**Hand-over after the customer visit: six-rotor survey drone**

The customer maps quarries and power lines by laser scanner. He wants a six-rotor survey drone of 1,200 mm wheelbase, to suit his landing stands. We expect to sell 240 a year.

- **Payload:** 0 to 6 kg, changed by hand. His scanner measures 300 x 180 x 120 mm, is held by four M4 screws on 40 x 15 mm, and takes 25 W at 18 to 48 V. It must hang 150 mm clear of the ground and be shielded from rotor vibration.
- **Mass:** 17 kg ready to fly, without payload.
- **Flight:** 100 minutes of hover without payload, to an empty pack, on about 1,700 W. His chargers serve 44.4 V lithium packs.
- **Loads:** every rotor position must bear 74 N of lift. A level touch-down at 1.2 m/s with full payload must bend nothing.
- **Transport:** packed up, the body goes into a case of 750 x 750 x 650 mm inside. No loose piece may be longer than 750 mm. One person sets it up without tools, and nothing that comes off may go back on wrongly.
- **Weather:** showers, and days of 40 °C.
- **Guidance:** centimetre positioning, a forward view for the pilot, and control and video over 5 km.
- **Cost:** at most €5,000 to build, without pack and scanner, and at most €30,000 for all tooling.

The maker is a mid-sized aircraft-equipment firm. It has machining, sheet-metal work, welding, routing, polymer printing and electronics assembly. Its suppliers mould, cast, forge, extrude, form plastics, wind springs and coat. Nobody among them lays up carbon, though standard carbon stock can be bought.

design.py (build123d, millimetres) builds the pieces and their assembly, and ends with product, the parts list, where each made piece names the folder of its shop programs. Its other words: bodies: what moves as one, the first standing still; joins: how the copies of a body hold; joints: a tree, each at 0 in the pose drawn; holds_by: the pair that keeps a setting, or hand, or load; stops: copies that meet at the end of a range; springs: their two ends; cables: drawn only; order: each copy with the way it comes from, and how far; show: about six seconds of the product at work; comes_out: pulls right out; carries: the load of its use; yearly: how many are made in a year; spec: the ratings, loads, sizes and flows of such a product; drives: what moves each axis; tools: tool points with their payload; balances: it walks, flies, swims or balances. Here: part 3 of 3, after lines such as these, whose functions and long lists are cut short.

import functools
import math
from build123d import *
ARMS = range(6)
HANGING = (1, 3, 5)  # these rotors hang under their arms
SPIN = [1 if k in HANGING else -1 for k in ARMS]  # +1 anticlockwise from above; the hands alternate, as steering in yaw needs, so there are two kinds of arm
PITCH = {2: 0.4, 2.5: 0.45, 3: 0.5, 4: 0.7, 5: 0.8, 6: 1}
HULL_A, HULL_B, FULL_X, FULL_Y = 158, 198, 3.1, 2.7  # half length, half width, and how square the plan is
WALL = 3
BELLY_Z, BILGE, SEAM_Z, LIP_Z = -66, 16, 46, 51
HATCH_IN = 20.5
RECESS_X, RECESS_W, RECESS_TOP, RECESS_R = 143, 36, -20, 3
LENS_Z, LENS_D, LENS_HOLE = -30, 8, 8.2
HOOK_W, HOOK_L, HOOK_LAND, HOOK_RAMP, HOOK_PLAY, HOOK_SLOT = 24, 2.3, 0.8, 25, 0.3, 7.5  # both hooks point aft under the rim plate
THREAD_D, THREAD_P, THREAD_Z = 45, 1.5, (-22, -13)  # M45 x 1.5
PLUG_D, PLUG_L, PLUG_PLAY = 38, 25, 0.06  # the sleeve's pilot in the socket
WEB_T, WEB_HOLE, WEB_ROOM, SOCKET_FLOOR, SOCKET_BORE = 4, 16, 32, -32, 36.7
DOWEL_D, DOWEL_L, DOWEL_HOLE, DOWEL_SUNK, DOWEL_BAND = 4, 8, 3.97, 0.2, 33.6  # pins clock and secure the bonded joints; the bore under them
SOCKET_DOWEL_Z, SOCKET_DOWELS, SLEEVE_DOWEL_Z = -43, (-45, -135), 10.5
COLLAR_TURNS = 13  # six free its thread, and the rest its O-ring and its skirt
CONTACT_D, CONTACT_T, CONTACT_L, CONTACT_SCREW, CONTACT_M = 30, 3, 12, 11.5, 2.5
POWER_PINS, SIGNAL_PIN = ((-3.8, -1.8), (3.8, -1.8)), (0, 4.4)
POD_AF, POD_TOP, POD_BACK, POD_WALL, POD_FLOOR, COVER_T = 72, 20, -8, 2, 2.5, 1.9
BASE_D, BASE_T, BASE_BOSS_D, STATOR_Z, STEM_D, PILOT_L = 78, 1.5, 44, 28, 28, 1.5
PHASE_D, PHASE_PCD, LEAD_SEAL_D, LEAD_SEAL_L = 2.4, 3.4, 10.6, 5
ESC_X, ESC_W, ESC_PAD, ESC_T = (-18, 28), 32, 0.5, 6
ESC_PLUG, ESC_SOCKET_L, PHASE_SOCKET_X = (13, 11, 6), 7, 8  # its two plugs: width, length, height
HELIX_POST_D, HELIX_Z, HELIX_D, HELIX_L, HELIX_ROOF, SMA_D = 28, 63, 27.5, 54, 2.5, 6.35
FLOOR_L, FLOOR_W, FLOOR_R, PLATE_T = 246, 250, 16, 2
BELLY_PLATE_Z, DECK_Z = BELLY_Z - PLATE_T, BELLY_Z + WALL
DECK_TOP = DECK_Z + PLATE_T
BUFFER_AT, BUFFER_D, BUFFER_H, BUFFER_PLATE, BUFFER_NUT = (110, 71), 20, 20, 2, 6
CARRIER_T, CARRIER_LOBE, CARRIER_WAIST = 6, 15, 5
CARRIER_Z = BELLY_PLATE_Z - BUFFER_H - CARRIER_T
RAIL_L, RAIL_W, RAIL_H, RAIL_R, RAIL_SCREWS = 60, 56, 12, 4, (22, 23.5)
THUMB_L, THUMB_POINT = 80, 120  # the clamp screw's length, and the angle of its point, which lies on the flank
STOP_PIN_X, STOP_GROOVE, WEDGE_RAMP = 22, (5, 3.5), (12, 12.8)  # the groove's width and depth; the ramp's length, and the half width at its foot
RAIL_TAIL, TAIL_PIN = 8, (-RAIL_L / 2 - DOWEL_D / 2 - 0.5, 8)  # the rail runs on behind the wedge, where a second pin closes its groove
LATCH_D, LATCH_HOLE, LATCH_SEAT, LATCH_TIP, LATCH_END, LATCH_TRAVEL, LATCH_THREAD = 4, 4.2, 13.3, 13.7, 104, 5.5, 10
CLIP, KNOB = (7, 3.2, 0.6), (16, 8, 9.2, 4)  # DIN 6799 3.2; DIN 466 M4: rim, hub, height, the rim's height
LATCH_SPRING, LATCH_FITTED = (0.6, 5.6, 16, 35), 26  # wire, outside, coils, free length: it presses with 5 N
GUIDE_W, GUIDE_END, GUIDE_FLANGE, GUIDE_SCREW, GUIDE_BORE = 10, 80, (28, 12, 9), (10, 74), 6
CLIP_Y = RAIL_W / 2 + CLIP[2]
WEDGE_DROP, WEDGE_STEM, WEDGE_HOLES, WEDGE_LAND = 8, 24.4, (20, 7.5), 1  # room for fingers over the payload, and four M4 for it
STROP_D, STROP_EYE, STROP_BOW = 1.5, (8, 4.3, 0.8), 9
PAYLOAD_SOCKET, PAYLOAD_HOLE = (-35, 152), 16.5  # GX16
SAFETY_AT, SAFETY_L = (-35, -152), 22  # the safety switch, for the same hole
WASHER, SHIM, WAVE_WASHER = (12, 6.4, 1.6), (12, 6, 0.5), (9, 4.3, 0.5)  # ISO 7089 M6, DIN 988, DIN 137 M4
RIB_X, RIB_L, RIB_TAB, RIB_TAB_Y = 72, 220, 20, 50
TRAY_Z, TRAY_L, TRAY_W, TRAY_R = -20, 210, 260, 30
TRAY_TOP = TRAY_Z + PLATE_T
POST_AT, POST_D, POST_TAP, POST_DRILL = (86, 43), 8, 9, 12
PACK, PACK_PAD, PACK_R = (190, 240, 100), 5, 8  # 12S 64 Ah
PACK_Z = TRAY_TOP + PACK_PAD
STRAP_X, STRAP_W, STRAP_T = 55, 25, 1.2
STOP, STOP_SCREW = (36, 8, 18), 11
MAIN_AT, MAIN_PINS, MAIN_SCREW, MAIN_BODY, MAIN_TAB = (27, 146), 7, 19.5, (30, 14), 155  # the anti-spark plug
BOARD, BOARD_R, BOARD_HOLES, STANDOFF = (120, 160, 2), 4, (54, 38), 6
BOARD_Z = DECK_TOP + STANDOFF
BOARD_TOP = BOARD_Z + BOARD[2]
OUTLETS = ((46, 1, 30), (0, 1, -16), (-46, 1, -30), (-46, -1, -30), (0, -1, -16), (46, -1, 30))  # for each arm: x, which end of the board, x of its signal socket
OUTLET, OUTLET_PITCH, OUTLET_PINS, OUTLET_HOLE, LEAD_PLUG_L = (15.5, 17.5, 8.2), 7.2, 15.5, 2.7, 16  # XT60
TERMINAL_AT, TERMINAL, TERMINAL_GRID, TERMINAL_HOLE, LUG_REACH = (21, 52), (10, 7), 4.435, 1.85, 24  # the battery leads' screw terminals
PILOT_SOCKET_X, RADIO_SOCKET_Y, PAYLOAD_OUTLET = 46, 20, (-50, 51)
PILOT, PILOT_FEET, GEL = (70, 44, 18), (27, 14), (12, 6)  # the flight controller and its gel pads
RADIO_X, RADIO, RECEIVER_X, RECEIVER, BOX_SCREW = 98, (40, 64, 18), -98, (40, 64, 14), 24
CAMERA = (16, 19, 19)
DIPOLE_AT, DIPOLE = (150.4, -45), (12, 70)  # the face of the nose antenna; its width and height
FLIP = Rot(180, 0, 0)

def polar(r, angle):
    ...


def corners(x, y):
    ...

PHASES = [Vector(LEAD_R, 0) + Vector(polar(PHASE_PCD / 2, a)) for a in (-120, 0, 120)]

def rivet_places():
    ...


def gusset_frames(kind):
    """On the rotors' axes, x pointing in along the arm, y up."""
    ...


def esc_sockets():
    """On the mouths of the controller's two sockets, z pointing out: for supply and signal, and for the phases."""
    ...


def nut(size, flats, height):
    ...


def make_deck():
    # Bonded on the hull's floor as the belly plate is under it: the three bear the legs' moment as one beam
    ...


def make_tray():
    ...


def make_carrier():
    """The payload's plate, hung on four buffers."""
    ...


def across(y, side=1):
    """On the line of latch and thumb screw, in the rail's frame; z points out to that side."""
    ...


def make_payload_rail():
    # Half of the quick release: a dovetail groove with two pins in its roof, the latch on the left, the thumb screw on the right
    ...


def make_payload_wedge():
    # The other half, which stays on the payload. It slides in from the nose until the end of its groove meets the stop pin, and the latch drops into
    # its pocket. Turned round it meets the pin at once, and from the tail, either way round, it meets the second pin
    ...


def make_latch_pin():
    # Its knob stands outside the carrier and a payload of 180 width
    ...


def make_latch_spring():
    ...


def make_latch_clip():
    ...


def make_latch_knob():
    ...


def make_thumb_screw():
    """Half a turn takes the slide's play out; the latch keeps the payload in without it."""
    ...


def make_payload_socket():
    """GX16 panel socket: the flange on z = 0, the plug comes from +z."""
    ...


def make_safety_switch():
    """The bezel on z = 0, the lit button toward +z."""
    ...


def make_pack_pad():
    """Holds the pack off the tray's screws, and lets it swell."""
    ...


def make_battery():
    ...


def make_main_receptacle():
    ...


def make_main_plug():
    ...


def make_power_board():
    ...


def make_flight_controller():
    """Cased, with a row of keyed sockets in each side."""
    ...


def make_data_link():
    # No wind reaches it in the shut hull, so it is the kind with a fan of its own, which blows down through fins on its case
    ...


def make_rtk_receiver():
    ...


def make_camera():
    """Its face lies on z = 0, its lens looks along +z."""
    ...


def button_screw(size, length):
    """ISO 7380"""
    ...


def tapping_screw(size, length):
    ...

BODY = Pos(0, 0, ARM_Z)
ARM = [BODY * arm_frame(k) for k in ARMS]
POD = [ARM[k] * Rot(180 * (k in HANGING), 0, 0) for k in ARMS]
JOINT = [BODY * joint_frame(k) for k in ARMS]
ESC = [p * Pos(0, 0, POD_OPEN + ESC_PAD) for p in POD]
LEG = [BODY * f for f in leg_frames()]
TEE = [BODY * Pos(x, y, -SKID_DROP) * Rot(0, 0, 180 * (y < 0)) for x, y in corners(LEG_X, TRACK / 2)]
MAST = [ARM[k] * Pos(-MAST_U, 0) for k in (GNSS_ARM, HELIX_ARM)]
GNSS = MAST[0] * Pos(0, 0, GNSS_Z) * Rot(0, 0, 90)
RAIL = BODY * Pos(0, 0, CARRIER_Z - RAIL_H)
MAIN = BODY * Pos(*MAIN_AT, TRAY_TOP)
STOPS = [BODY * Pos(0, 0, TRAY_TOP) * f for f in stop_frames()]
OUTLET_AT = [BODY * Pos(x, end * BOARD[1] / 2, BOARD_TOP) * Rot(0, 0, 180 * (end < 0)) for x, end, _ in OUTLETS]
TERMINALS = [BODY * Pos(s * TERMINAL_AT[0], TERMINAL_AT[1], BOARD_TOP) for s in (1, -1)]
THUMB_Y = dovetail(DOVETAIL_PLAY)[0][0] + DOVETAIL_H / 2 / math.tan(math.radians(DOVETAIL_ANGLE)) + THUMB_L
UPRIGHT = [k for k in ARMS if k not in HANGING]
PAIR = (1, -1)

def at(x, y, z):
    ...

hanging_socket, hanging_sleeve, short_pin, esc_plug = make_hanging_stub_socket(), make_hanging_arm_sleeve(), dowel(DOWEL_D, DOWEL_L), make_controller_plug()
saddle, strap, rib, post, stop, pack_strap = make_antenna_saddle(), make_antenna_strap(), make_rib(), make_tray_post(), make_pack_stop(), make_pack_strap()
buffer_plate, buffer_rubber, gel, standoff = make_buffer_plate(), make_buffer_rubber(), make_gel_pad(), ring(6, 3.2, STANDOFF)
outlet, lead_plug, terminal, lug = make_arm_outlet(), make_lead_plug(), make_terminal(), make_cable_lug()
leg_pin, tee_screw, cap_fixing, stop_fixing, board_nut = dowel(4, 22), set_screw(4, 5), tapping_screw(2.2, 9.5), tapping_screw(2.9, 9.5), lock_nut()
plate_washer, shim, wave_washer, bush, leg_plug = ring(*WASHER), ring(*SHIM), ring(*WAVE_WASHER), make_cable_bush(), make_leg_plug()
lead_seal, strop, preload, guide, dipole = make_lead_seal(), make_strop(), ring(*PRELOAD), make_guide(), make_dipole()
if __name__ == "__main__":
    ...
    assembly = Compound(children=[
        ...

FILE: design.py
        *[at(x, y, BELLY_PLATE_Z - BUFFER_H) * buffer_plate for x, y in corners(*BUFFER_AT)],  # Buffer lower plate
        *[at(x, y, DECK_TOP) * plate_washer for x, y in corners(*BUFFER_AT)],  # Buffer washer
        *[at(x, y, DECK_TOP + WASHER[2]) * button_screw(6, 14) for x, y in corners(*BUFFER_AT)],  # Buffer screw
        at(0, 0, CARRIER_Z) * make_carrier(),  # Carrier-1
        *[at(x, y, CARRIER_Z - SHIM[2]) * shim for x, y in corners(*BUFFER_AT)],  # Carrier washer
        *[at(x, y, CARRIER_Z - SHIM[2]) * FLIP * button_screw(6, 12) for x, y in corners(*BUFFER_AT)],  # Carrier screw
        RAIL * make_payload_rail(),  # Payload rail-1
        *[BODY * Rot(0, 0, turn) * Pos(*RAIL_SCREWS, CARRIER_Z + CARRIER_T) * strop for turn in (0, 180)],  # Strop
        *[at(x, y, CARRIER_Z + CARRIER_T + STROP_EYE[2] * (x * y > 0)) * button_screw(4, 14) for x, y in corners(*RAIL_SCREWS)],  # Rail screw
        RAIL * make_payload_wedge(),  # Payload wedge-1
        *[RAIL * Pos(x, y, RAIL_H - DOWEL_L) * short_pin for x, y in ((STOP_PIN_X, 0), TAIL_PIN)],  # Stop pin
        RAIL * across(0) * make_latch_pin(),  # Latch pin-1
        RAIL * across(CLIP_Y - CLIP[2]) * make_latch_clip(),  # Latch clip-1
        RAIL * across(CLIP_Y) * make_latch_spring(),  # Latch spring-1
        RAIL * across(LATCH_END - KNOB[2]) * make_latch_knob(),  # Latch knob-1
        *[RAIL * Rot(0, 0, turn) * guide for turn in (0, 180)],  # Guide
        *[at(x, y, CARRIER_Z + CARRIER_T) * tapping_screw(2.9, 13) for x, y in corners(*GUIDE_SCREW)],  # Guide screw
        RAIL * across(THUMB_Y, -1) * make_thumb_screw(),  # Thumb screw-1
        at(*PAYLOAD_SOCKET, DECK_Z) * FLIP * make_payload_socket(),  # Payload socket-1
        at(*PAYLOAD_SOCKET, BELLY_Z - 2) * nut(16, 18, 2),  # Payload socket nut-1
        at(*SAFETY_AT, BELLY_Z) * FLIP * make_safety_switch(),  # Safety switch-1
        at(*SAFETY_AT, DECK_Z) * nut(16, 18, 2),  # Safety switch nut-1
        at(0, 0, DECK_Z) * make_deck(),  # Deck-1
        *[at(s * RIB_X - PLATE_T / 2, 0, DECK_TOP) * Rot(90, 90, 0) * rib for s in PAIR],  # Rib
        *[at(x, y, DECK_TOP) * post for x, y in corners(*POST_AT)],  # Tray post
        *[at(x, y, BELLY_PLATE_Z - STROP_EYE[2] * (x * y > 0)) * FLIP * button_screw(4, 14) for x, y in corners(*POST_AT)],  # Post screw
        *[at(x, y, DECK_TOP) * standoff for x, y in corners(*BOARD_HOLES)],  # Board spacer
        at(0, 0, BOARD_Z) * make_power_board(),  # Power board-1
        *[at(x, y, BELLY_PLATE_Z) * FLIP * button_screw(3, 20) for x, y in corners(*BOARD_HOLES)],  # Board screw
        *[at(x, y, BOARD_TOP) * board_nut for x, y in corners(*BOARD_HOLES)],  # Board nut
        *[f * outlet for f in OUTLET_AT],  # Arm outlet
        *[f * lead_plug for f in OUTLET_AT],  # Lead plug
        *[f * terminal for f in TERMINALS],  # Terminal
        *[f * Pos(0, 0, TERMINAL[1]) * lug for f in TERMINALS],  # Cable lug
        *[f * Pos(0, 0, TERMINAL[1] + 1.2) * wave_washer for f in TERMINALS],  # Terminal washer
        *[f * Pos(0, 0, TERMINAL[1] + 1.2 + WAVE_WASHER[2]) * button_screw(4, 6) for f in TERMINALS],  # Terminal screw
        *[at(x, y, BOARD_TOP) * gel for x, y in corners(*PILOT_FEET)],  # Gel pad
        at(0, 0, BOARD_TOP + GEL[1]) * make_flight_controller(),  # Flight controller-1
        at(RADIO_X, 0, DECK_TOP) * make_data_link(),  # Data link-1
        *[BODY * Rot(0, 0, turn) * dipole for turn in (0, 180)],  # Dipole
        at(RECEIVER_X, 0, DECK_TOP) * make_rtk_receiver(),  # RTK receiver-1
        *[at(x, s * BOX_SCREW, BELLY_PLATE_Z) * FLIP * button_screw(3, 12) for x in (RADIO_X, RECEIVER_X) for s in PAIR],  # Box screw
        at(RECESS_X - WALL, 0, LENS_Z) * Rot(0, 90, 0) * make_camera(),  # Camera-1
        at(0, 0, TRAY_Z) * make_tray(),  # Tray-1
        *[at(x, y, TRAY_TOP) * button_screw(4, 10) for x, y in corners(*POST_AT)],  # Tray screw
        *[f * stop for f in STOPS],  # Pack stop
        *[f * Pos(s * STOP_SCREW, 0, -PLATE_T) * FLIP * stop_fixing for f in STOPS for s in PAIR],  # Stop screw
        MAIN * make_main_receptacle(),  # Main receptacle-1
        *[MAIN * Pos(s * MAIN_SCREW, 0, -PLATE_T) * FLIP * button_screw(3, 6) for s in PAIR],  # Main screw
        at(0, 0, TRAY_TOP) * make_pack_pad(),  # Pack pad-1
        at(0, 0, PACK_Z) * make_battery(),  # Battery-1
        *[at(s * STRAP_X, 0, TRAY_Z) * pack_strap for s in PAIR],  # Pack strap
        MAIN * make_main_plug(),  # Main plug-1
    ])


# ================================================================ product
def made(folder, material, finish, **more):
    return {"folder": folder, "material": material, "finish": finish, **more}


def bought(name, material, finish, grams, **more):
    return {"bought": name, "material": material, "finish": finish, "grams": grams, **more}


def standard(name, finish=None):
    """Screws are stainless, for the rain, and black where no finish is given."""
    return {"bought": name, "finish": finish} if finish else {"bought": name, "material": "stainless steel", "finish": "blackened steel"}


def thread(male, d, pitch, start, end, x=0, y=0):
    return {"male": male, "d": d, "pitch": pitch, "from": [x, y, start], "to": [x, y, end]}


def copies(name, count, k=0):
    """The k-th set of count copies."""
    return [f"{name}-{k * count + i + 1}" for i in range(count)]


def one(name, k):
    return f"{name}-{k + 1}"


def by_kind(name, k):
    return one("Hanging " + name.lower(), HANGING.index(k)) if k in HANGING else one(name, UPRIGHT.index(k))


def locked(screw, count, hosts):
    """So many screws in each host, set with thread locker."""
    return [[name, host, "glue"] for k, host in enumerate(hosts) for name in copies(screw, count, k)]


def propeller_of(k):
    return one("Propeller CCW" if SPIN[k] > 0 else "Propeller CW", SPIN[:k].count(SPIN[k]))


def spot(frame, x=0, y=0, z=0):
    return (frame * Pos(x, y, z)).position


def way(frame, x, y, z):
    return [round(v, 6) for v in spot(frame, x, y, z) - spot(frame)]


def put(names, direction=None, travel=0, **more):
    return {"put": [names] if isinstance(names, str) else names, **({"from": direction, "travel": travel} if direction else {}), **more}


def group(name, steps, direction, travel):
    return [{"group": name, "steps": steps}, put("@" + name, direction, travel)]


def cable(d, colour, points):
    """Straight between the points, each corner rounded to a little over three diameters."""
    legs = [(b - a).normalized() for a, b in zip(points, points[1:])]
    through = [(points[0], legs[0])]
    for corner, before, after in zip(points[1:], legs, legs[1:]):
        back = max(3.15 * d * math.tan(math.radians(before.get_angle(after)) / 2), 1.5 * d)
        through += [(corner - before * back, before), (corner + after * back, after)]
    through.append((points[-1], legs[-1]))
    return {"d": d, "finish": colour + " rubber", "through": [["frame", [round(v, 2) for v in p], [round(v, 4) for v in u]] for p, u in through]}


def inside(*points):
    return [spot(BODY, *p) for p in points]


def arm_cables(k):
    """Plus, minus and signal from the board to the coupling and on to the controller; three phases from there to the stator."""
    x, end, signal_x = OUTLETS[k]
    edge, level = BOARD[1] / 2, BOARD_TOP + OUTLET[2] / 2
    twist = 180 * (k in HANGING)  # of the three leads along the tube
    supply, phases = (ESC[k] * mouth * Pos(0, 0, ESC_PLUG[1]) for mouth in esc_sockets())
    out = []
    for (px, py), d, colour, side in ((POWER_PINS[1], 3.5, "red", -1), (POWER_PINS[0], 3.5, "black", 1), (SIGNAL_PIN, 2.6, "grey", 0)):
        last = (x + side * end * OUTLET_PITCH / 2, end * (edge + LEAD_PLUG_L), level) if side else (signal_x, end * edge, BOARD_TOP + 2)
        lane = end * (edge + 42 + 4 * side * end * math.copysign(1, -x) * bool(x))
        points = [spot(JOINT[k], px, py, SOCKET_FLOOR - CONTACT_L), spot(JOINT[k], px, py, -98)]
        height = level if side else level + 6  # the signal lead crosses over one of the other two
        if x:
            points += [spot(JOINT[k], px, py, -190) + Vector(0, 0, -36), *inside((math.copysign(72, x), lane, height))]
        turn = [(last[0], lane, level)] if side else [(x - math.copysign(7, x), lane, height), (signal_x, end * (edge + 16), last[2])]
        out.append(cable(d, colour, points + inside(*turn, last)))
        laid = [spot(JOINT[k] * Rot(0, 0, twist * i / 3), px, py, 20 + 40 * i) for i in range(4 if twist else 1)]
        out.append(cable(d, colour, [spot(JOINT[k], px, py, CONTACT_L - PLUG_L), *laid, spot(supply, 4.3 * side, 0, 55), spot(supply, 4.3 * side)]))
    for y, hole, colour in zip((-3, 0, 3), PHASES, ("blue", "yellow", "orange")):
        out.append(cable(PHASE_D, colour, [spot(phases, y), spot(ESC[k], hole.X, hole.Y, ESC_T + ESC_PLUG[2] / 2), spot(POD[k], hole.X, hole.Y, STATOR_Z - 3)]))
    return out

def body_cables():
    port, lug_z, (socket_x, socket_y) = BOARD_TOP + GEL[1] + PILOT[2] / 2, BOARD_TOP + TERMINAL[1] + 4, PAYLOAD_SOCKET
    side, radio, receiver = PILOT[1] / 2 - 1, RADIO_X - RADIO[0] / 2, RECEIVER_X + RECEIVER[0] / 2
    out = []
    for s, colour in ((1, "red"), (-1, "black")):
        x, y, lug = MAIN_AT[0] + s * MAIN_PINS, MAIN_AT[1], s * TERMINAL_AT[0]
        out.append(cable(6, colour, inside((x, PACK[1] / 2, TRAY_TOP + 60), (x, y, TRAY_TOP + 60), (x, y, TRAY_TOP + 38))))
        out.append(cable(6, colour, inside((x, y, TRAY_TOP - 4), (x, y, lug_z), (x, y - 29, lug_z), (lug, y - 59, lug_z), (lug, TERMINAL_AT[1] + LUG_REACH, lug_z))))
        out.append(cable(1.2, "grey", inside((s * (PILOT[0] / 2 - 1), 0, port), (s * PILOT_SOCKET_X, 0, port), (s * PILOT_SOCKET_X, 0, BOARD_TOP + 4))))
        box = radio if s > 0 else receiver
        out.append(cable(2.6, "black", inside((s * 18, -side, port), (s * 18, -32, port), (s * 44, -32, port), (s * 64, -22, -51), (box, -22, -51))))
    out.append(cable(2.6, "red", inside((BOARD[0] / 2, RADIO_SOCKET_Y, BOARD_TOP + 2), (radio, RADIO_SOCKET_Y, BOARD_TOP + 2))))
    out.append(cable(2.4, "black", inside((RECESS_X - WALL - CAMERA[0], 0, LENS_Z), (RADIO_X + 10, 0, LENS_Z), (RADIO_X + 10, 0, DECK_TOP + RADIO[2]))))
    out.append(cable(3.5, "red", inside((*PAYLOAD_OUTLET, BOARD_TOP + 7), (*PAYLOAD_OUTLET, -30), (socket_x - 2, socket_y, -30), (socket_x - 2, socket_y, DECK_Z + 8))))
    out.append(cable(2.6, "grey", inside((-18, side, port), (-18, 32, port), (-26, 56, -32), (socket_x + 3, socket_y, -32), (socket_x + 3, socket_y, DECK_Z + 8))))
    out.append(cable(3.5, "black", [spot(GNSS, z=2), spot(MAST[0], z=10), spot(MAST[0], -46, 0, 10),
                                    *inside((8, 175, -14), (8, 160, -28), (0, 60, -30), (0, 36, port), (0, side, port))]))
    out.append(cable(2.8, "black", [spot(MAST[1], z=HELIX_Z - HELIX_ROOF - 10), spot(MAST[1], z=10), spot(MAST[1], -46, 0, 10), spot(MAST[1], -144, 0, -29),
                                    *inside((RECEIVER_X, -90, -34), (RECEIVER_X, -55, -52), (RECEIVER_X, -RECEIVER[1] / 2, -52))]))
    (face, aside), nose, coax_z = DIPOLE_AT, RADIO_X + RADIO[0] / 2, DECK_TOP + RADIO[2] - 5
    out.append(cable(1.8, "black", inside((nose, -26, coax_z), (nose + 14, -26, coax_z), (nose + 14, aside, 0), (face, aside, 0))))
    out.append(cable(1.8, "black", inside((radio, 12, coax_z), (62, 12, coax_z), (44, 12, -25), (-44, 12, -25), (-62, 12, -33), (-nose, 12, -33),
                                          (-nose - 14, -aside, 0), (-face, -aside, 0))))
    out.append(cable(2.6, "grey", inside((*SAFETY_AT, BELLY_Z + SAFETY_L), (*SAFETY_AT, -28), (0, -60, -28), (0, -36, port), (0, -side, port))))
    return out


def rotor_copies(k):
    return [*(one(name, k) for name in ("Motor bell", "Motor shaft", "Magnet ring", "Bearing spacer", "Bell spacer", "Shaft washer", "Shaft screw")),
            *copies("Bearing inner ring", 2, k), propeller_of(k), *copies("Propeller screw", 4, k)]


def arm_joins(k):
    def n(name):
        return one(name, k)
    socket, sleeve = by_kind("Stub socket", k), by_kind("Arm sleeve", k)
    return [[socket, "Hull-1", "glue"], *[[pin, socket, "press"] for pin in copies("Socket pin", 2, k)],
            [sleeve, n("Arm tube"), "glue"], [n("Sleeve pin"), sleeve, "press"], [n("Pod"), n("Arm tube"), "clamp"],
            [n("Thermal pad"), n("Pod cover"), "glue"], [n("Speed controller"), n("Thermal pad"), "glue"],
            [n("Stator"), n("Motor base"), "glue"], [n("Magnet ring"), n("Motor bell"), "glue"], [n("Motor shaft"), n("Motor bell"), "press"],
            [copies("Bearing outer ring", 2, k)[0], n("Motor base"), "glue"],
            *[[ring_, n("Motor shaft"), "press"] for ring_ in copies("Bearing inner ring", 2, k)],
            [n("Lead seal"), n("Pod"), "press"],
            [n("Pod cover"), n("Pod"), "glue"],  # screwed down on a non-setting sealant
            [n("Arm outlet"), "Power board-1", "solder"], [n("Lead plug"), n("Arm outlet"), "press"],  # a plug holds by its sprung contacts
            [n("Controller plug"), n("Speed controller"), "press"], [n("Phase plug"), n("Speed controller"), "press"]]


def socket_steps(k):
    out = way(ARM[k], 1, 0, 0)
    steps = [put(by_kind("Stub socket", k)), put(one("Collar O-ring", k), out, 35), put(one("Arm receptacle", k), out, 55), put(copies("Receptacle screw", 2, k), out, 50)]
    pins = [put(pin, way(JOINT[k], *polar(1, angle), 0), 12) for pin, angle in zip(copies("Socket pin", 2, k), SOCKET_DOWELS)]
    return group(f"socket {k + 1}", steps, out, 55) + pins


def gusset_steps(name, kind):
    """Each is lowered through the hatch and pushed out into its stub."""
    return [put(one(name, i), path=[way(ARM[k], -100, 0, 0), [0, 0, 125]]) for i, (k, _) in enumerate(gusset_frames(kind))]


def arm_steps(k):
    """The leads go in with the arm plug. The controller is plugged to them and to the phases beside the open pod, and the cover is shut last."""
    def n(name):
        return one(name, k)
    out, back, up, down = way(ARM[k], 1, 0, 0), way(ARM[k], -1, 0, 0), way(POD[k], 0, 0, 1), way(POD[k], 0, 0, -1)
    (low_out, high_out), (low_in, high_in) = copies("Bearing outer ring", 2, k), copies("Bearing inner ring", 2, k)
    bell_steps = [put(n("Motor bell")), put(n("Magnet ring"), down, 25), put(n("Motor shaft"), up, 45), put(n("Bell spacer"), down, 35)]
    motor_steps = [put(n("Motor base")), put(n("Stator"), up, 25), put([low_out, low_in], down, 15), put(n("Bearing spacer"), up, 25), put(n("Bearing spring"), up, 15),
                   put([high_out, high_in], up, 15), *group(f"bell {k + 1}", bell_steps, up, 35), put(n("Shaft washer"), down, 10), put(n("Shaft screw"), down, 15)]
    cover_steps = [put(n("Pod cover")), put(n("Thermal pad"), up, 10), put(n("Speed controller"), up, 10),
                   put(n("Controller plug"), back, 10), put(n("Phase plug"), out, 10)]
    pod_steps = [put(n("Pod")), *group(f"motor {k + 1}", motor_steps, up, 15), put(copies("Motor screw", 4, k), down, 40), put(n("Lead seal"), down, 35)]
    steps = [put(by_kind("Arm sleeve", k)), put(n("Sleeve O-ring"), back, 15), put(n("Arm plug"), back, 20), put(copies("Plug screw", 2, k), back, 20),
             put(n("Arm tube"), out, 45), put(n("Sleeve pin"), up, 12), put(n("Collar"), out, 260), *group(f"pod {k + 1}", pod_steps, out, 50),
             put(n("Tube pin screw"), up, 10), put(copies("Clamp screw", 2, k), way(POD[k], 0, -1, 0), 30),
             *group(f"cover {k + 1}", cover_steps, down, 35), put(copies("Cover screw", 6, k), down, 12)]
    return group(f"arm {k + 1}", steps, out, 45)


def gear_steps(side):
    """One landing frame: sleeves and tees on the skid, then the legs with their sockets."""
    front, rear = ((0, 1), (3, 2))[side]
    steps = [put(one("Skid", side))]
    for i, direction, colour in ((front, FORE, "Red "), (rear, AFT, "")):
        steps += [put(one((colour + "short sleeve").capitalize(), side), direction, 250), put(one("Tee", i), direction, 175),
                  put(one("Tee screw", i), way(TEE[i], 0, -1, 0), 10), put(one((colour + "long sleeve").capitalize(), side), direction, 145)]
        steps += group(f"leg {i + 1}", [put(one("Leg", i)), put(one("Leg socket", i), way(LEG[i], -1, 0, 0), 40), put(one("Leg pin", i), way(LEG[i], 0, 1, 0), 35),
                                        put(one("Leg plug", i), way(LEG[i], -1, 0, 0), 15)], ABOVE, 35)
    return group(f"landing frame {side + 1}", steps, BELOW, 30) + [put(copies("Leg socket screw", 4, front) + copies("Leg socket screw", 4, rear), ABOVE, 135)]


ABOVE, BELOW, FORE, AFT, LEFT, RIGHT = [0, 0, 1], [0, 0, -1], [1, 0, 0], [-1, 0, 0], [0, 1, 0], [0, -1, 0]
ALU, HARD_ALU, LAMINATE = "aluminium 6061-T6", "aluminium 7075-T6", "phenolic laminate"
CARBON, DARK, SILVER = "#262628 plastic", "#303032 anodised", "aluminium"
MOTOR_KIT = "frameless brushless outrunner motor 8110, 36 slots, 42 poles, 100 KV, 48 V, 30 A"
BUFFER = "rubber buffer mount 20 x 20 M6, two tapped holes"
GX16 = "payload panel socket, M16 x 1 shell with nut, 6 pins, 5 A"
SAFETY = "safety push button with lamp, 5 V, IP65, M16 x 1 shell with nut"
SMA = "SMA bulkhead jack for RG316, with nut"
SMA_PITCH = 25.4 / 36
PODS, SOCKETS, SLEEVES = copies("Pod", 6), [by_kind("Stub socket", k) for k in ARMS], [by_kind("Arm sleeve", k) for k in ARMS]

product = {
    "name": "Six-rotor survey drone, 1200 mm wheelbase",
    "yearly": 240,
    "balances": True,
    "pieces": {
        "Hull": made("hull", "PA6", "white paint"),
        "Lid": made("lid", "PC", "white paint"),
        "Lid tongue": made("lid_tongue", "PA12", "black plastic"),
        "Lid catch": made("lid_catch", "PA12", "black plastic"),
        "Lid skin": made("lid_skin", "rubber", "black rubber"),
        "Lid lifter": made("lid_lifter", "PA12", "black plastic"),
        "Lid spring": made("lid_spring", "stainless steel 304", "stainless steel"),
        "Lid gasket": made("lid_gasket", "foam", "black foam"),
        "Rim plate": made("rim_plate", ALU, "black anodised"),
        "Rim rivet": bought("blind rivet 3.2 x 8, ISO 15977", "aluminium", SILVER, 0.2, set=True),
        "Gusset": made("gusset", LAMINATE, CARBON),
        "Outer gusset": made("outer_gusset", LAMINATE, CARBON),
        "Inner gusset": made("inner_gusset", LAMINATE, CARBON),
        "Stub socket": made("stub_socket", ALU, SILVER, threads=[thread(True, THREAD_D, THREAD_P, *THREAD_Z)]),
        "Hanging stub socket": made("hanging_stub_socket", ALU, SILVER, threads=[thread(True, THREAD_D, THREAD_P, *THREAD_Z)]),
        "Socket pin": standard("ISO2338 4x8", "stainless steel"),
        "Collar O-ring": standard("ORING 42x2", "black rubber"),
        "Arm receptacle": bought("blind-mate receptacle, 2 power contacts 40 A and 3 signal contacts", "nylon", "black plastic", 9),
        "Receptacle screw": standard("ISO10642 M2.5x6"),
        "Arm sleeve": made("arm_sleeve", ALU, SILVER),
        "Hanging arm sleeve": made("hanging_arm_sleeve", ALU, SILVER),
        "Sleeve pin": standard("ISO2338 4x8", "stainless steel"),
        "Sleeve O-ring": standard("ORING 35x2", "black rubber"),
        "Arm plug": bought("blind-mate plug, 2 power contacts 40 A and 3 signal contacts", "nylon", "black plastic", 9),
        "Plug screw": standard("ISO10642 M2.5x6"),
        "Collar": made("collar", ALU, SILVER, threads=[thread(False, THREAD_D, THREAD_P, THREAD_Z[0] + 0.5, THREAD_Z[1] - 1)]),
        "Arm tube": bought("roll-wrapped carbon fibre tube 40 x 1, 215 long, cut and drilled", "carbon fibre", CARBON, 41),
        "Pod": made("pod", ALU, DARK),
        "Pod cover": made("pod_cover", "aluminium 5052-H32", DARK),
        "Cover screw": standard("ISO10642 M2x6"),
        "Clamp screw": standard("ISO7380 M3x10"),
        "Tube pin screw": standard("ISO7380 M3x5"),
        "Thermal pad": bought("thermal tape 0.5 mm, adhesive on both sides", "acrylic", "light blue plastic", 1),
        "Speed controller": bought("sensorless brushless speed controller 12S, 50 V, 40 A, potted", "aluminium and epoxy", "#1c3c78 plastic", 32),
        "Controller plug": bought("keyed cable plug, 2 power contacts 40 A and 3 signal contacts", "nylon and brass", "black plastic", 2),
        "Phase plug": bought("keyed cable plug, 3 contacts 40 A", "nylon and brass", "yellow plastic", 2),
        "Motor base": made("motor_base", HARD_ALU, "black anodised"),
        "Motor screw": standard("ISO7380 M4x10"),
        "Lead seal": bought("sealing insert for three leads of 2.4, for a hole of 10", "silicone", "black rubber", 0.5),
        "Stator": bought(MOTOR_KIT, "copper on silicon steel", "copper", 135),
        "Bearing outer ring": standard("BEARING 6900", "steel"),  # C3, sealed on both sides
        "Bearing inner ring": standard("BEARING 6900", "steel"),
        "Bearing spring": bought("wave spring 21.5 x 17.5 x 0.4, three waves, 1.9 free, 80 N at 1", "stainless spring steel", "stainless steel", 0.4),
        "Bearing spacer": made("bearing_spacer", "stainless steel 303", "stainless steel"),
        "Bell spacer": made("bell_spacer", "stainless steel 303", "stainless steel"),
        "Motor shaft": made("motor_shaft", "stainless steel 303", "stainless steel"),
        "Motor bell": made("motor_bell", HARD_ALU, DARK),
        "Magnet ring": bought(MOTOR_KIT, "neodymium magnets in steel", "nickel", 52),
        "Shaft washer": bought("large washer ISO7093 M4, 12 x 1", "stainless steel", "stainless steel", 0.8),
        "Shaft screw": standard("ISO7380 M4x8"),
        "Propeller CCW": bought("carbon propeller 26 x 15 inch, two blades, anticlockwise", "carbon fibre on foam", "#39393b plastic", 70),
        "Propeller CW": bought("carbon propeller 26 x 15 inch, two blades, clockwise", "carbon fibre on foam", "#39393b plastic", 70),
        "Propeller screw": standard("ISO7380 M3x16"),
        "Leg": made("leg", ALU, "black anodised"),
        "Leg socket": made("leg_socket", ALU, "black anodised"),
        "Leg pin": standard("ISO2338 4x22", "stainless steel"),
        "Leg socket screw": standard("ISO7380 M4x14"),
        "Leg plug": bought("round end plug for tube 18 x 2", "LDPE", "black plastic", 1),
        "Tee": made("tee", ALU, SILVER),
        "Tee screw": standard("ISO4026 M4x5"),
        "Skid": made("skid", HARD_ALU, "black anodised"),
        "Red long sleeve": made("long_sleeve", "foam", "#e0222a foam"),
        "Red short sleeve": made("short_sleeve", "foam", "#e0222a foam"),
        "Short sleeve": made("short_sleeve", "foam", "black foam"),
        "Long sleeve": made("long_sleeve", "foam", "black foam"),
        "Antenna saddle": made("antenna_saddle", ALU, SILVER),
        "Antenna strap": made("antenna_strap", ALU, SILVER),
        "Saddle screw": standard("ISO7380 M3x10", "stainless steel"),
        "Cable bush": bought("nylon snap bush for a hole of 8, bore 5.5, 10 long", "nylon", "black plastic", 0.4),
        "GNSS post": made("gnss_post", ALU, SILVER),
        "GNSS tray": made("gnss_tray", "PA12", "white plastic"),
        "GNSS module": bought("satellite receiver and compass module 5 V, with patch antenna and adhesive pad", "FR4 and ceramic", "#b8a070 plastic", 32),
        "GNSS cap": made("gnss_cap", "PA12", "white plastic"),
        "GNSS screw": standard("TAPPING 2.2x9.5", "stainless steel"),
        "Helix post": made("helix_post", ALU, SILVER),
        "SMA jack": bought(SMA, "brass", "brass", 4, threads=[thread(True, SMA_D, SMA_PITCH, 0, HELIX_ROOF + 8)]),
        "SMA nut": bought(SMA, "brass", "brass", 0.5, threads=[thread(False, SMA_D, SMA_PITCH, 0, 2)]),
        "Helix antenna": bought("multi-band GNSS helix antenna 27.5 x 54, SMA", "ABS", "black plastic", 20, threads=[thread(False, SMA_D, SMA_PITCH, 3, 9)]),
        "Belly plate": made("belly_plate", LAMINATE, CARBON),
        "Buffer upper plate": bought(BUFFER, "zinc steel", "zinc steel", 5.8, threads=[thread(False, 6, 1, 0, BUFFER_NUT)]),
        "Buffer rubber": bought(BUFFER, "rubber, 55 shore a", "black rubber", 5.6, flexible=True),
        "Buffer lower plate": bought(BUFFER, "zinc steel", "zinc steel", 5.8, threads=[thread(False, 6, 1, 0, BUFFER_NUT)]),
        "Buffer washer": standard("ISO7089 M6", "stainless steel"),
        "Buffer screw": standard("ISO7380 M6x14"),
        "Carrier": made("carrier", LAMINATE, CARBON),
        "Carrier washer": bought("shim ring 6 x 12 x 0.5, stainless, DIN 988", "stainless steel", "stainless steel", 0.3),
        "Carrier screw": standard("ISO7380 M6x12"),
        "Payload rail": made("payload_rail", ALU, "black anodised"),
        "Strop": bought("wire strop 1.5, with two M4 eyes", "stainless steel", "stainless steel", 2, flexible=True),
        "Rail screw": standard("ISO7380 M4x14"),
        "Payload wedge": made("payload_wedge", ALU, "black anodised"),
        "Stop pin": standard("ISO2338 4x8", "stainless steel"),
        "Latch pin": made("latch_pin", "stainless steel 303", "stainless steel", threads=[thread(True, LATCH_D, PITCH[LATCH_D], LATCH_END - LATCH_THREAD, LATCH_END)]),
        "Latch clip": standard("DIN6799 3.2", "stainless steel"),
        "Latch spring": made("latch_spring", "stainless steel 304", "stainless steel"),
        "Latch knob": standard("DIN466 M4", "stainless steel"),
        "Guide": made("guide", "PA12", "black plastic"),
        "Guide screw": standard("TAPPING 2.9x13", "stainless steel"),
        "Thumb screw": bought("knurled thumb screw M4 x 80, head 16, cone point, with nylon locking patch", "stainless steel", "stainless steel", 15,
                              threads=[thread(True, 4, 0.7, 0, -THUMB_L)]),
        "Payload socket": bought(GX16, "zinc alloy, nickel plated", "nickel", 11.5, threads=[thread(True, 16, 1, 0, 11.5)]),
        "Payload socket nut": bought(GX16, "brass, nickel plated", "nickel", 1.4, threads=[thread(False, 16, 1, 0, 2)]),
        "Safety switch": bought(SAFETY, "stainless steel and nylon", "stainless steel", 10, threads=[thread(True, 16, 1, 0, -14)]),
        "Safety switch nut": bought(SAFETY, "brass, nickel plated", "nickel", 1.4, threads=[thread(False, 16, 1, 0, 2)]),
        "Deck": made("deck", LAMINATE, CARBON),
        "Rib": made("rib", LAMINATE, CARBON),
        "Tray post": made("tray_post", ALU, SILVER),
        "Post screw": standard("ISO7380 M4x14"),
        "Board spacer": bought("aluminium round spacer M3 x 6, plain, outside 6", "aluminium", SILVER, 0.33),
        "Power board": made("power_board", "FR4", "green"),
        "Board screw": standard("ISO7380 M3x20"),
        "Board nut": standard("ISO10511 M3", "stainless steel"),
        "Arm outlet": bought("XT60PW board socket, 60 A", "nylon and brass", "yellow plastic", 4),
        "Lead plug": bought("XT60 cable plug, 60 A", "nylon and brass", "yellow plastic", 4),
        "Terminal": bought("board screw terminal M4, 9 pins, 175 A", "brass", "tin", 5, threads=[thread(False, 4, 0.7, TERMINAL[1], 1)]),
        "Cable lug": bought("copper ring lug M4 for 10 mm2", "copper", "tin", 4),
        "Terminal washer": standard("DIN137 M4", "stainless steel"),
        "Terminal screw": standard("ISO7380 M4x6", "stainless steel"),
        "Gel pad": bought("damping gel pad 12 x 12 x 6, adhesive on both sides", "polyurethane foam", "#4a90c8 foam", 0.5),
        "Flight controller": bought("flight controller 5 V 2.5 W, with three inertial sensors, barometer and buzzer", "aluminium", "dark grey anodised", 75),
        "Data link": bought("fan-cooled control and video radio 12 V 8.5 W, 10 km, two antenna ports", "aluminium", "black anodised", 76,
                            threads=[thread(False, 3, 0.5, 0, 7, y=s * BOX_SCREW) for s in PAIR]),
        "Dipole": bought("flexible dipole antenna 2.4 GHz, 70 x 12, on adhesive foam", "foam", "black foam", 2),
        "RTK receiver": bought("RTK satellite receiver 5 V 1 W", "aluminium", SILVER, 45, threads=[thread(False, 3, 0.5, 0, 7, y=s * BOX_SCREW) for s in PAIR]),
        "Box screw": standard("ISO7380 M3x12"),
        "Camera": bought("forward camera 19 x 19, 12 V 1 W", "ABS", "black plastic", 9),
        "Tray": made("tray", LAMINATE, CARBON),
        "Tray screw": standard("ISO7380 M4x10"),
        "Pack stop": made("pack_stop", "PA12", "black plastic"),
        "Stop screw": standard("TAPPING 2.9x9.5", "stainless steel"),
        "Main receptacle": bought("anti-spark panel receptacle 110 A, 200 A peak", "nylon and brass", "yellow plastic", 22,
                                  threads=[thread(False, 3, 0.5, 0, 5, x=s * MAIN_SCREW) for s in PAIR]),
        "Main screw": standard("ISO7380 M3x6"),
        "Pack pad": made("pack_pad", "foam", "black foam"),
        "Battery": bought("semi-solid lithium polymer battery pack 12S, 44.4 V, 64 Ah, 3C, with protection, fuse, thermistor and handle", "lithium polymer cells", "#50545c plastic", 9500),
        "Pack strap": bought("battery strap 25 x 750, webbing with buckle", "fabric", "black fabric", 16, flexible=True),
        "Main plug": bought("anti-spark cable plug 110 A, 200 A peak", "nylon and brass", "yellow plastic", 24),
    },
    "bodies": {"frame": ["Hull-1"], **{f"rotor {k + 1}": rotor_copies(k) for k in ARMS}, **{f"collar {k + 1}": [one("Collar", k)] for k in ARMS},
               "latch": ["Latch pin-1", "Latch clip-1", "Latch knob-1"]},
    "joins": [
        *[join for k in ARMS for join in arm_joins(k)],
        *[[name, "Lid-1", "glue"] for name in ("Lid tongue-1", "Lid catch-1", "Lid skin-1", "Lid lifter-1")], ["Lid spring-1", "Lid lifter-1", "glue"],
        ["Lid catch-1", "Rim plate-1", "snap"], ["Lid gasket-1", "Rim plate-1", "glue"],
        ["Rim plate-1", "Hull-1", "glue"], *[[name, "Hull-1", "stake"] for name in copies("Rim rivet", len(rivet_places()))],
        # An acrylic adhesive made for nylon, as for all on the hull
        *[[name, "Hull-1", "glue"] for kind in ("Gusset", "Outer gusset", "Inner gusset") for name in copies(kind, 4)],
        # Leg plugs and bushes hold by ribs and barbs, and the foam sleeves by their stretch; the straps are buckled
        *[join for i in range(4) for join in ([one("Leg", i), one("Leg socket", i), "glue"], [one("Leg pin", i), one("Leg socket", i), "press"],
                                              [one("Leg", i), one("Tee", i), "glue"], [one("Gel pad", i), "Power board-1", "glue"],
                                              ["Flight controller-1", one("Gel pad", i), "glue"], [one("Leg plug", i), one("Leg", i), "press"])],
        *[[one(name, i), one("Skid", i), "press"] for i in range(2) for name in ("Red long sleeve", "Red short sleeve", "Short sleeve", "Long sleeve")],
        *[join for i in range(2) for join in ([one("Antenna saddle", i), "Hull-1", "clamp"], [one("Rib", i), "Deck-1", "glue"],
                                              [one("Terminal", i), "Power board-1", "solder"], [one("Pack strap", i), "Battery-1", "tie"],
                                              [one("Pack strap", i), "Tray-1", "glue"], [one("Cable bush", i), one("Antenna saddle", i), "press"],
                                              [one("Dipole", i), "Hull-1", "glue"])],
        ["Deck-1", "Hull-1", "glue"], ["Belly plate-1", "Hull-1", "glue"], *[[pin, "Payload rail-1", "press"] for pin in copies("Stop pin", 2)],
        ["GNSS post-1", "Antenna saddle-1", "glue"], ["GNSS tray-1", "GNSS post-1", "glue"], ["GNSS module-1", "GNSS tray-1", "glue"],
        ["Helix post-1", "Antenna saddle-2", "glue"], ["Camera-1", "Hull-1", "glue"], ["Pack pad-1", "Tray-1", "glue"], ["Main plug-1", "Main receptacle-1", "press"],
        ["GNSS cap-1", "GNSS tray-1", "glue"],  # screwed down on a non-setting sealant
        *locked("Shaft screw", 1, copies("Motor shaft", 6)), *locked("Propeller screw", 4, copies("Motor bell", 6)), *locked("Motor screw", 4, copies("Motor base", 6)),
        *locked("Cover screw", 6, PODS), *locked("Clamp screw", 2, PODS), *locked("Tube pin screw", 1, PODS),
        *locked("Receptacle screw", 2, SOCKETS), *locked("Plug screw", 2, SLEEVES), *locked("Latch knob", 1, ["Latch pin-1"]),
        *locked("Leg socket screw", 4, copies("Leg socket", 4)), *locked("Tee screw", 1, copies("Tee", 4)), *locked("Saddle screw", 4, copies("Antenna strap", 2)),
        *locked("Buffer screw", 1, copies("Buffer upper plate", 4)), *locked("Carrier screw", 1, copies("Buffer lower plate", 4)), *locked("Rail screw", 4, ["Payload rail-1"]),
        *locked("Post screw", 1, copies("Tray post", 4)), *locked("Tray screw", 1, copies("Tray post", 4)), *locked("Box screw", 2, ["Data link-1", "RTK receiver-1"]),
    ],
    "joints": [
        *[{"name": f"rotor {k + 1}", "type": "hinge", "on": "frame", "moves": f"rotor {k + 1}", "at": list(spot(POD[k], z=STATOR_Z)), "axis": ABOVE} for k in ARMS],
        *[{"name": f"collar {k + 1}", "type": "screw", "on": "frame", "moves": f"collar {k + 1}", "at": list(spot(JOINT[k])), "axis": way(ARM[k], 1, 0, 0),
           "pitch": THREAD_P, "range": [0, 360 * COLLAR_TURNS], "comes_out": True,
           "holds_by": [one("Collar O-ring", k), one("Collar", k)]} for k in ARMS],
        {"name": "latch", "type": "slide", "on": "frame", "moves": "latch", "at": list(spot(RAIL * across(CLIP_Y))), "axis": LEFT, "range": [0, LATCH_TRAVEL]},
    ],
    "stops": [{"joint": "latch", "at": 0, "between": ["Latch clip-1", "Payload rail-1"]}, {"joint": "latch", "at": LATCH_TRAVEL, "between": ["Latch clip-1", "Guide-1"]}],
    "springs": [{"copy": "Latch spring-1", "from": ["frame", list(spot(RAIL * across(CLIP_Y + LATCH_FITTED)))], "to": ["latch", list(spot(RAIL * across(CLIP_Y)))]}],
    # 100 rpm/V gives 0.095 N m an ampere: 17 A lasting, 30 A for seconds. Hover takes 1.05 N m at 2200 rpm, and with the full payload 1.4 N m at 2550 rpm;
    # 7.5 kgf takes 2.5 N m at 3450 rpm, where the flight controller limits the pack's current.
    "drives": [{"joint": f"rotor {k + 1}", "by": [one("Stator", k), one("Magnet ring", k)], "rated": 1.6, "peak": 2.9, "speed": 3700 * 6} for k in ARMS],
    "tools": [{"on": "Payload wedge-1", "at": list(spot(RAIL, z=-WEDGE_DROP)), "payload_kg": 6}],
    "carries": [{"on": ["Payload wedge-1"], "newtons": 60}],
    # Rails
    #   44.4 V, 38 A in hover, 58 A with the full payload (72 A from an empty pack), 150 A for seconds: pack - 8 AWG - anti-spark plug of 110 A
    #     (the isolator) - 8 AWG - terminals and shunts on the board
    #   12 V, 0.8 A: a step-down on the board with its own fuse, for radio and camera alone
    #   24 V, 2 A: a second step-down with its own fuse, for the payload socket alone, so that a fault there leaves the radio running
    #   5 V, 1 A: a third, for the flight controller, and through it the two satellite receivers and the safety switch's lamp
    # Loads
    #   each motor: three 16 AWG phases, plugged to the 40 A controller in its pod; that has two 14 AWG leads from an XT60 and a three-core signal lead
    #     (throttle, telemetry, ground) from the board, all through the coupling's contacts. No brake and no encoder: the controller senses the windings.
    #   flight controller: two ribbons to the board (5 V, volts and amperes; six throttles). On loss of link it keeps flying: it holds its place, then
    #     returns home and lands, or lands where it is if it has no position. It stops the motors only when disarmed.
    #   safety switch, under the belly: lead to the flight controller. Until it is pressed, and once it is pressed again, no throttle reaches
    #     the six controllers; its lamp and the buzzer tell off, safe and armed.
    #   radio: 12 V lead from the board, serial lead to the flight controller, lead to the camera, a coax to each of the two dipoles
    #   RTK receiver: lead to the flight controller, coax to the helix antenna; receiver and compass: lead down its post to the flight controller
    #   payload socket: 24 V from the board, for a scanner of 18 to 48 V; trigger and serial lead from the flight controller
    "cables": [*body_cables(), *[c for k in ARMS for c in arm_cables(k)]],
    "order": [
        put("Hull-1"),
        *[step for k in ARMS for step in socket_steps(k)],
        *gusset_steps("Gusset", "side"), *gusset_steps("Outer gusset", "outer"), *gusset_steps("Inner gusset", "inner"),
        put("Payload socket-1", path=[[0, 0, 20], [0, -10, 0], [0, 0, 115]]), put("Payload socket nut-1", BELOW, 15),
        put("Safety switch-1", BELOW, 30), put("Safety switch nut-1", path=[[0, 0, 25], [0, 10, 0], [0, 0, 110]]),
        put("Deck-1", ABOVE, 130), put("Belly plate-1", BELOW, 15),
        *gear_steps(0), *gear_steps(1),
        put(copies("Rib", 2), ABOVE, 130),
        *[put([one(name, i) for name in ("Buffer upper plate", "Buffer rubber", "Buffer lower plate")], BELOW, 30) for i in range(4)],
        put(copies("Buffer washer", 4), ABOVE, 135), put(copies("Buffer screw", 4), ABOVE, 135),
        put(["Data link-1", "RTK receiver-1"], ABOVE, 130), put(copies("Box screw", 4), BELOW, 25),
        put(copies("Board spacer", 4), ABOVE, 130),
        *group("board", [put("Power board-1"), put(copies("Arm outlet", 6) + copies("Terminal", 2), ABOVE, 10), put(copies("Gel pad", 4), ABOVE, 15),
                         put("Flight controller-1", ABOVE, 15)], ABOVE, 125),
        put(copies("Board screw", 4), BELOW, 30), put(copies("Board nut", 4), ABOVE, 120),
        put(copies("Cable lug", 2), ABOVE, 115), put(copies("Terminal washer", 2), ABOVE, 115), put(copies("Terminal screw", 2), ABOVE, 120),
        *[put(one("Lead plug", k), path=[[0, 12 * OUTLETS[k][1], 0], [0, 0, 120]]) for k in ARMS],
        put("Camera-1", path=[[-10, 0, 0], [0, 0, 105]]), *[put(one("Dipole", i), path=[[-25 * s, 0, 0], [0, 0, 100]]) for i, s in enumerate(PAIR)],
        *group("carrier", [put("Carrier-1"), *group("rail", [put("Payload rail-1"), put(copies("Stop pin", 2), ABOVE, 12)], BELOW, 10),
                           put(copies("Strop", 2), ABOVE, 10), put(copies("Rail screw", 4), ABOVE, 15), put("Payload wedge-1", FORE, 70),
                           *group("latch", [put("Latch pin-1"), put("Latch clip-1", AFT, 10), put("Latch spring-1", LEFT, 80), put("Guide-1", LEFT, 75),
                                            put("Latch knob-1", LEFT, 15)], LEFT, 75),
                           put("Guide-2", BELOW, 15), put(copies("Guide screw", 4), ABOVE, 15), put("Thumb screw-1", RIGHT, 85)], BELOW, 30),
        put(copies("Carrier washer", 4), BELOW, 15), put(copies("Carrier screw", 4), BELOW, 15),
        put(copies("Tray post", 4), ABOVE, 130), put(copies("Post screw", 4), BELOW, 45),
        put("Rim plate-1", ABOVE, 15), put(copies("Rim rivet", len(rivet_places())), ABOVE, 15), put("Lid gasket-1", ABOVE, 10),
        *group("tray", [put("Tray-1"), put(copies("Pack stop", 4), ABOVE, 10), put(copies("Stop screw", 8), BELOW, 15), put("Main receptacle-1", ABOVE, 10),
                        put(copies("Main screw", 2), BELOW, 15), put("Pack pad-1", ABOVE, 25), put(copies("Pack strap", 2), in_place="threaded")], ABOVE, 90),
        put(copies("Tray screw", 4), ABOVE, 90),
        put(copies("Antenna saddle", 2), ABOVE, 30), put(copies("Antenna strap", 2), BELOW, 30), put(copies("Saddle screw", 8), ABOVE, 50),
        put(copies("Cable bush", 2), ABOVE, 30),
        *group("receiver mast", [put("GNSS tray-1"), put("GNSS post-1", BELOW, 20), put("GNSS module-1", ABOVE, 15), put("GNSS cap-1", ABOVE, 10),
                                 put(copies("GNSS screw", 4), BELOW, 110)], ABOVE, 30),
        *group("helix mast", [put("Helix post-1"), put("SMA jack-1", BELOW, 50), put("SMA nut-1", ABOVE, 12), put("Helix antenna-1", ABOVE, 12)], ABOVE, 30),
        *[step for k in ARMS for step in arm_steps(k)],
        *[step for k in ARMS for step in (put(propeller_of(k), way(POD[k], 0, 0, 1), 20), put(copies("Propeller screw", 4, k), way(POD[k], 0, 0, 1), 25))],
        put("Battery-1", ABOVE, 85), put("Main plug-1", ABOVE, 75),
        {"group": "lid", "steps": [put("Lid-1"), put("Lid tongue-1", path=[[-15, 0, 0], [0, 0, -50]]), put("Lid catch-1", path=[[25, 0, 0], [0, 0, -30]]),
                                   put("Lid lifter-1", BELOW, 55), put("Lid spring-1", BELOW, 30), put("Lid skin-1", AFT, 15)]},
        # The lid goes on nose first: the tongue slides aft under the rim plate, and the tail is pressed down on its spring
        put("@lid", turn={"at": list(spot(BODY, HULL_A - HATCH_IN, 0, LIP_Z)), "axis": LEFT, "angle": 0.9}, path=[[0, 0, 0.1], [HOOK_L, 0, 0], [0, 0, 70]]),
    ],
    "show": [
        *[{"move": {"latch": pulled, **{f"collar {k + 1}": turn for k in ARMS}}, "seconds": 0.5} for turn, pulled in ((360, LATCH_TRAVEL), (0, 0))],
        *[{"move": {f"rotor {k + 1}": 360 * SPIN[k] for k in ARMS if k % 3 <= pair}, "seconds": 0.5} for pair in range(3)],
        {"move": {f"rotor {k + 1}": 1080 * SPIN[k] for k in ARMS}, "seconds": 1.2, "steady": True},
        {"move": {f"rotor {k + 1}": 3600 * SPIN[k] for k in ARMS}, "seconds": 2.5, "steady": True},
    ],
    "spec": {"grams": 17000, "volts": 44.4, "watts": 1700, "run_hours": 1.67,
             "loads": [{"on": PODS[k], "newtons": 74, "way": ABOVE, "at": list(spot(POD[k], z=POD_TOP))} for k in (0, 1)]},
}
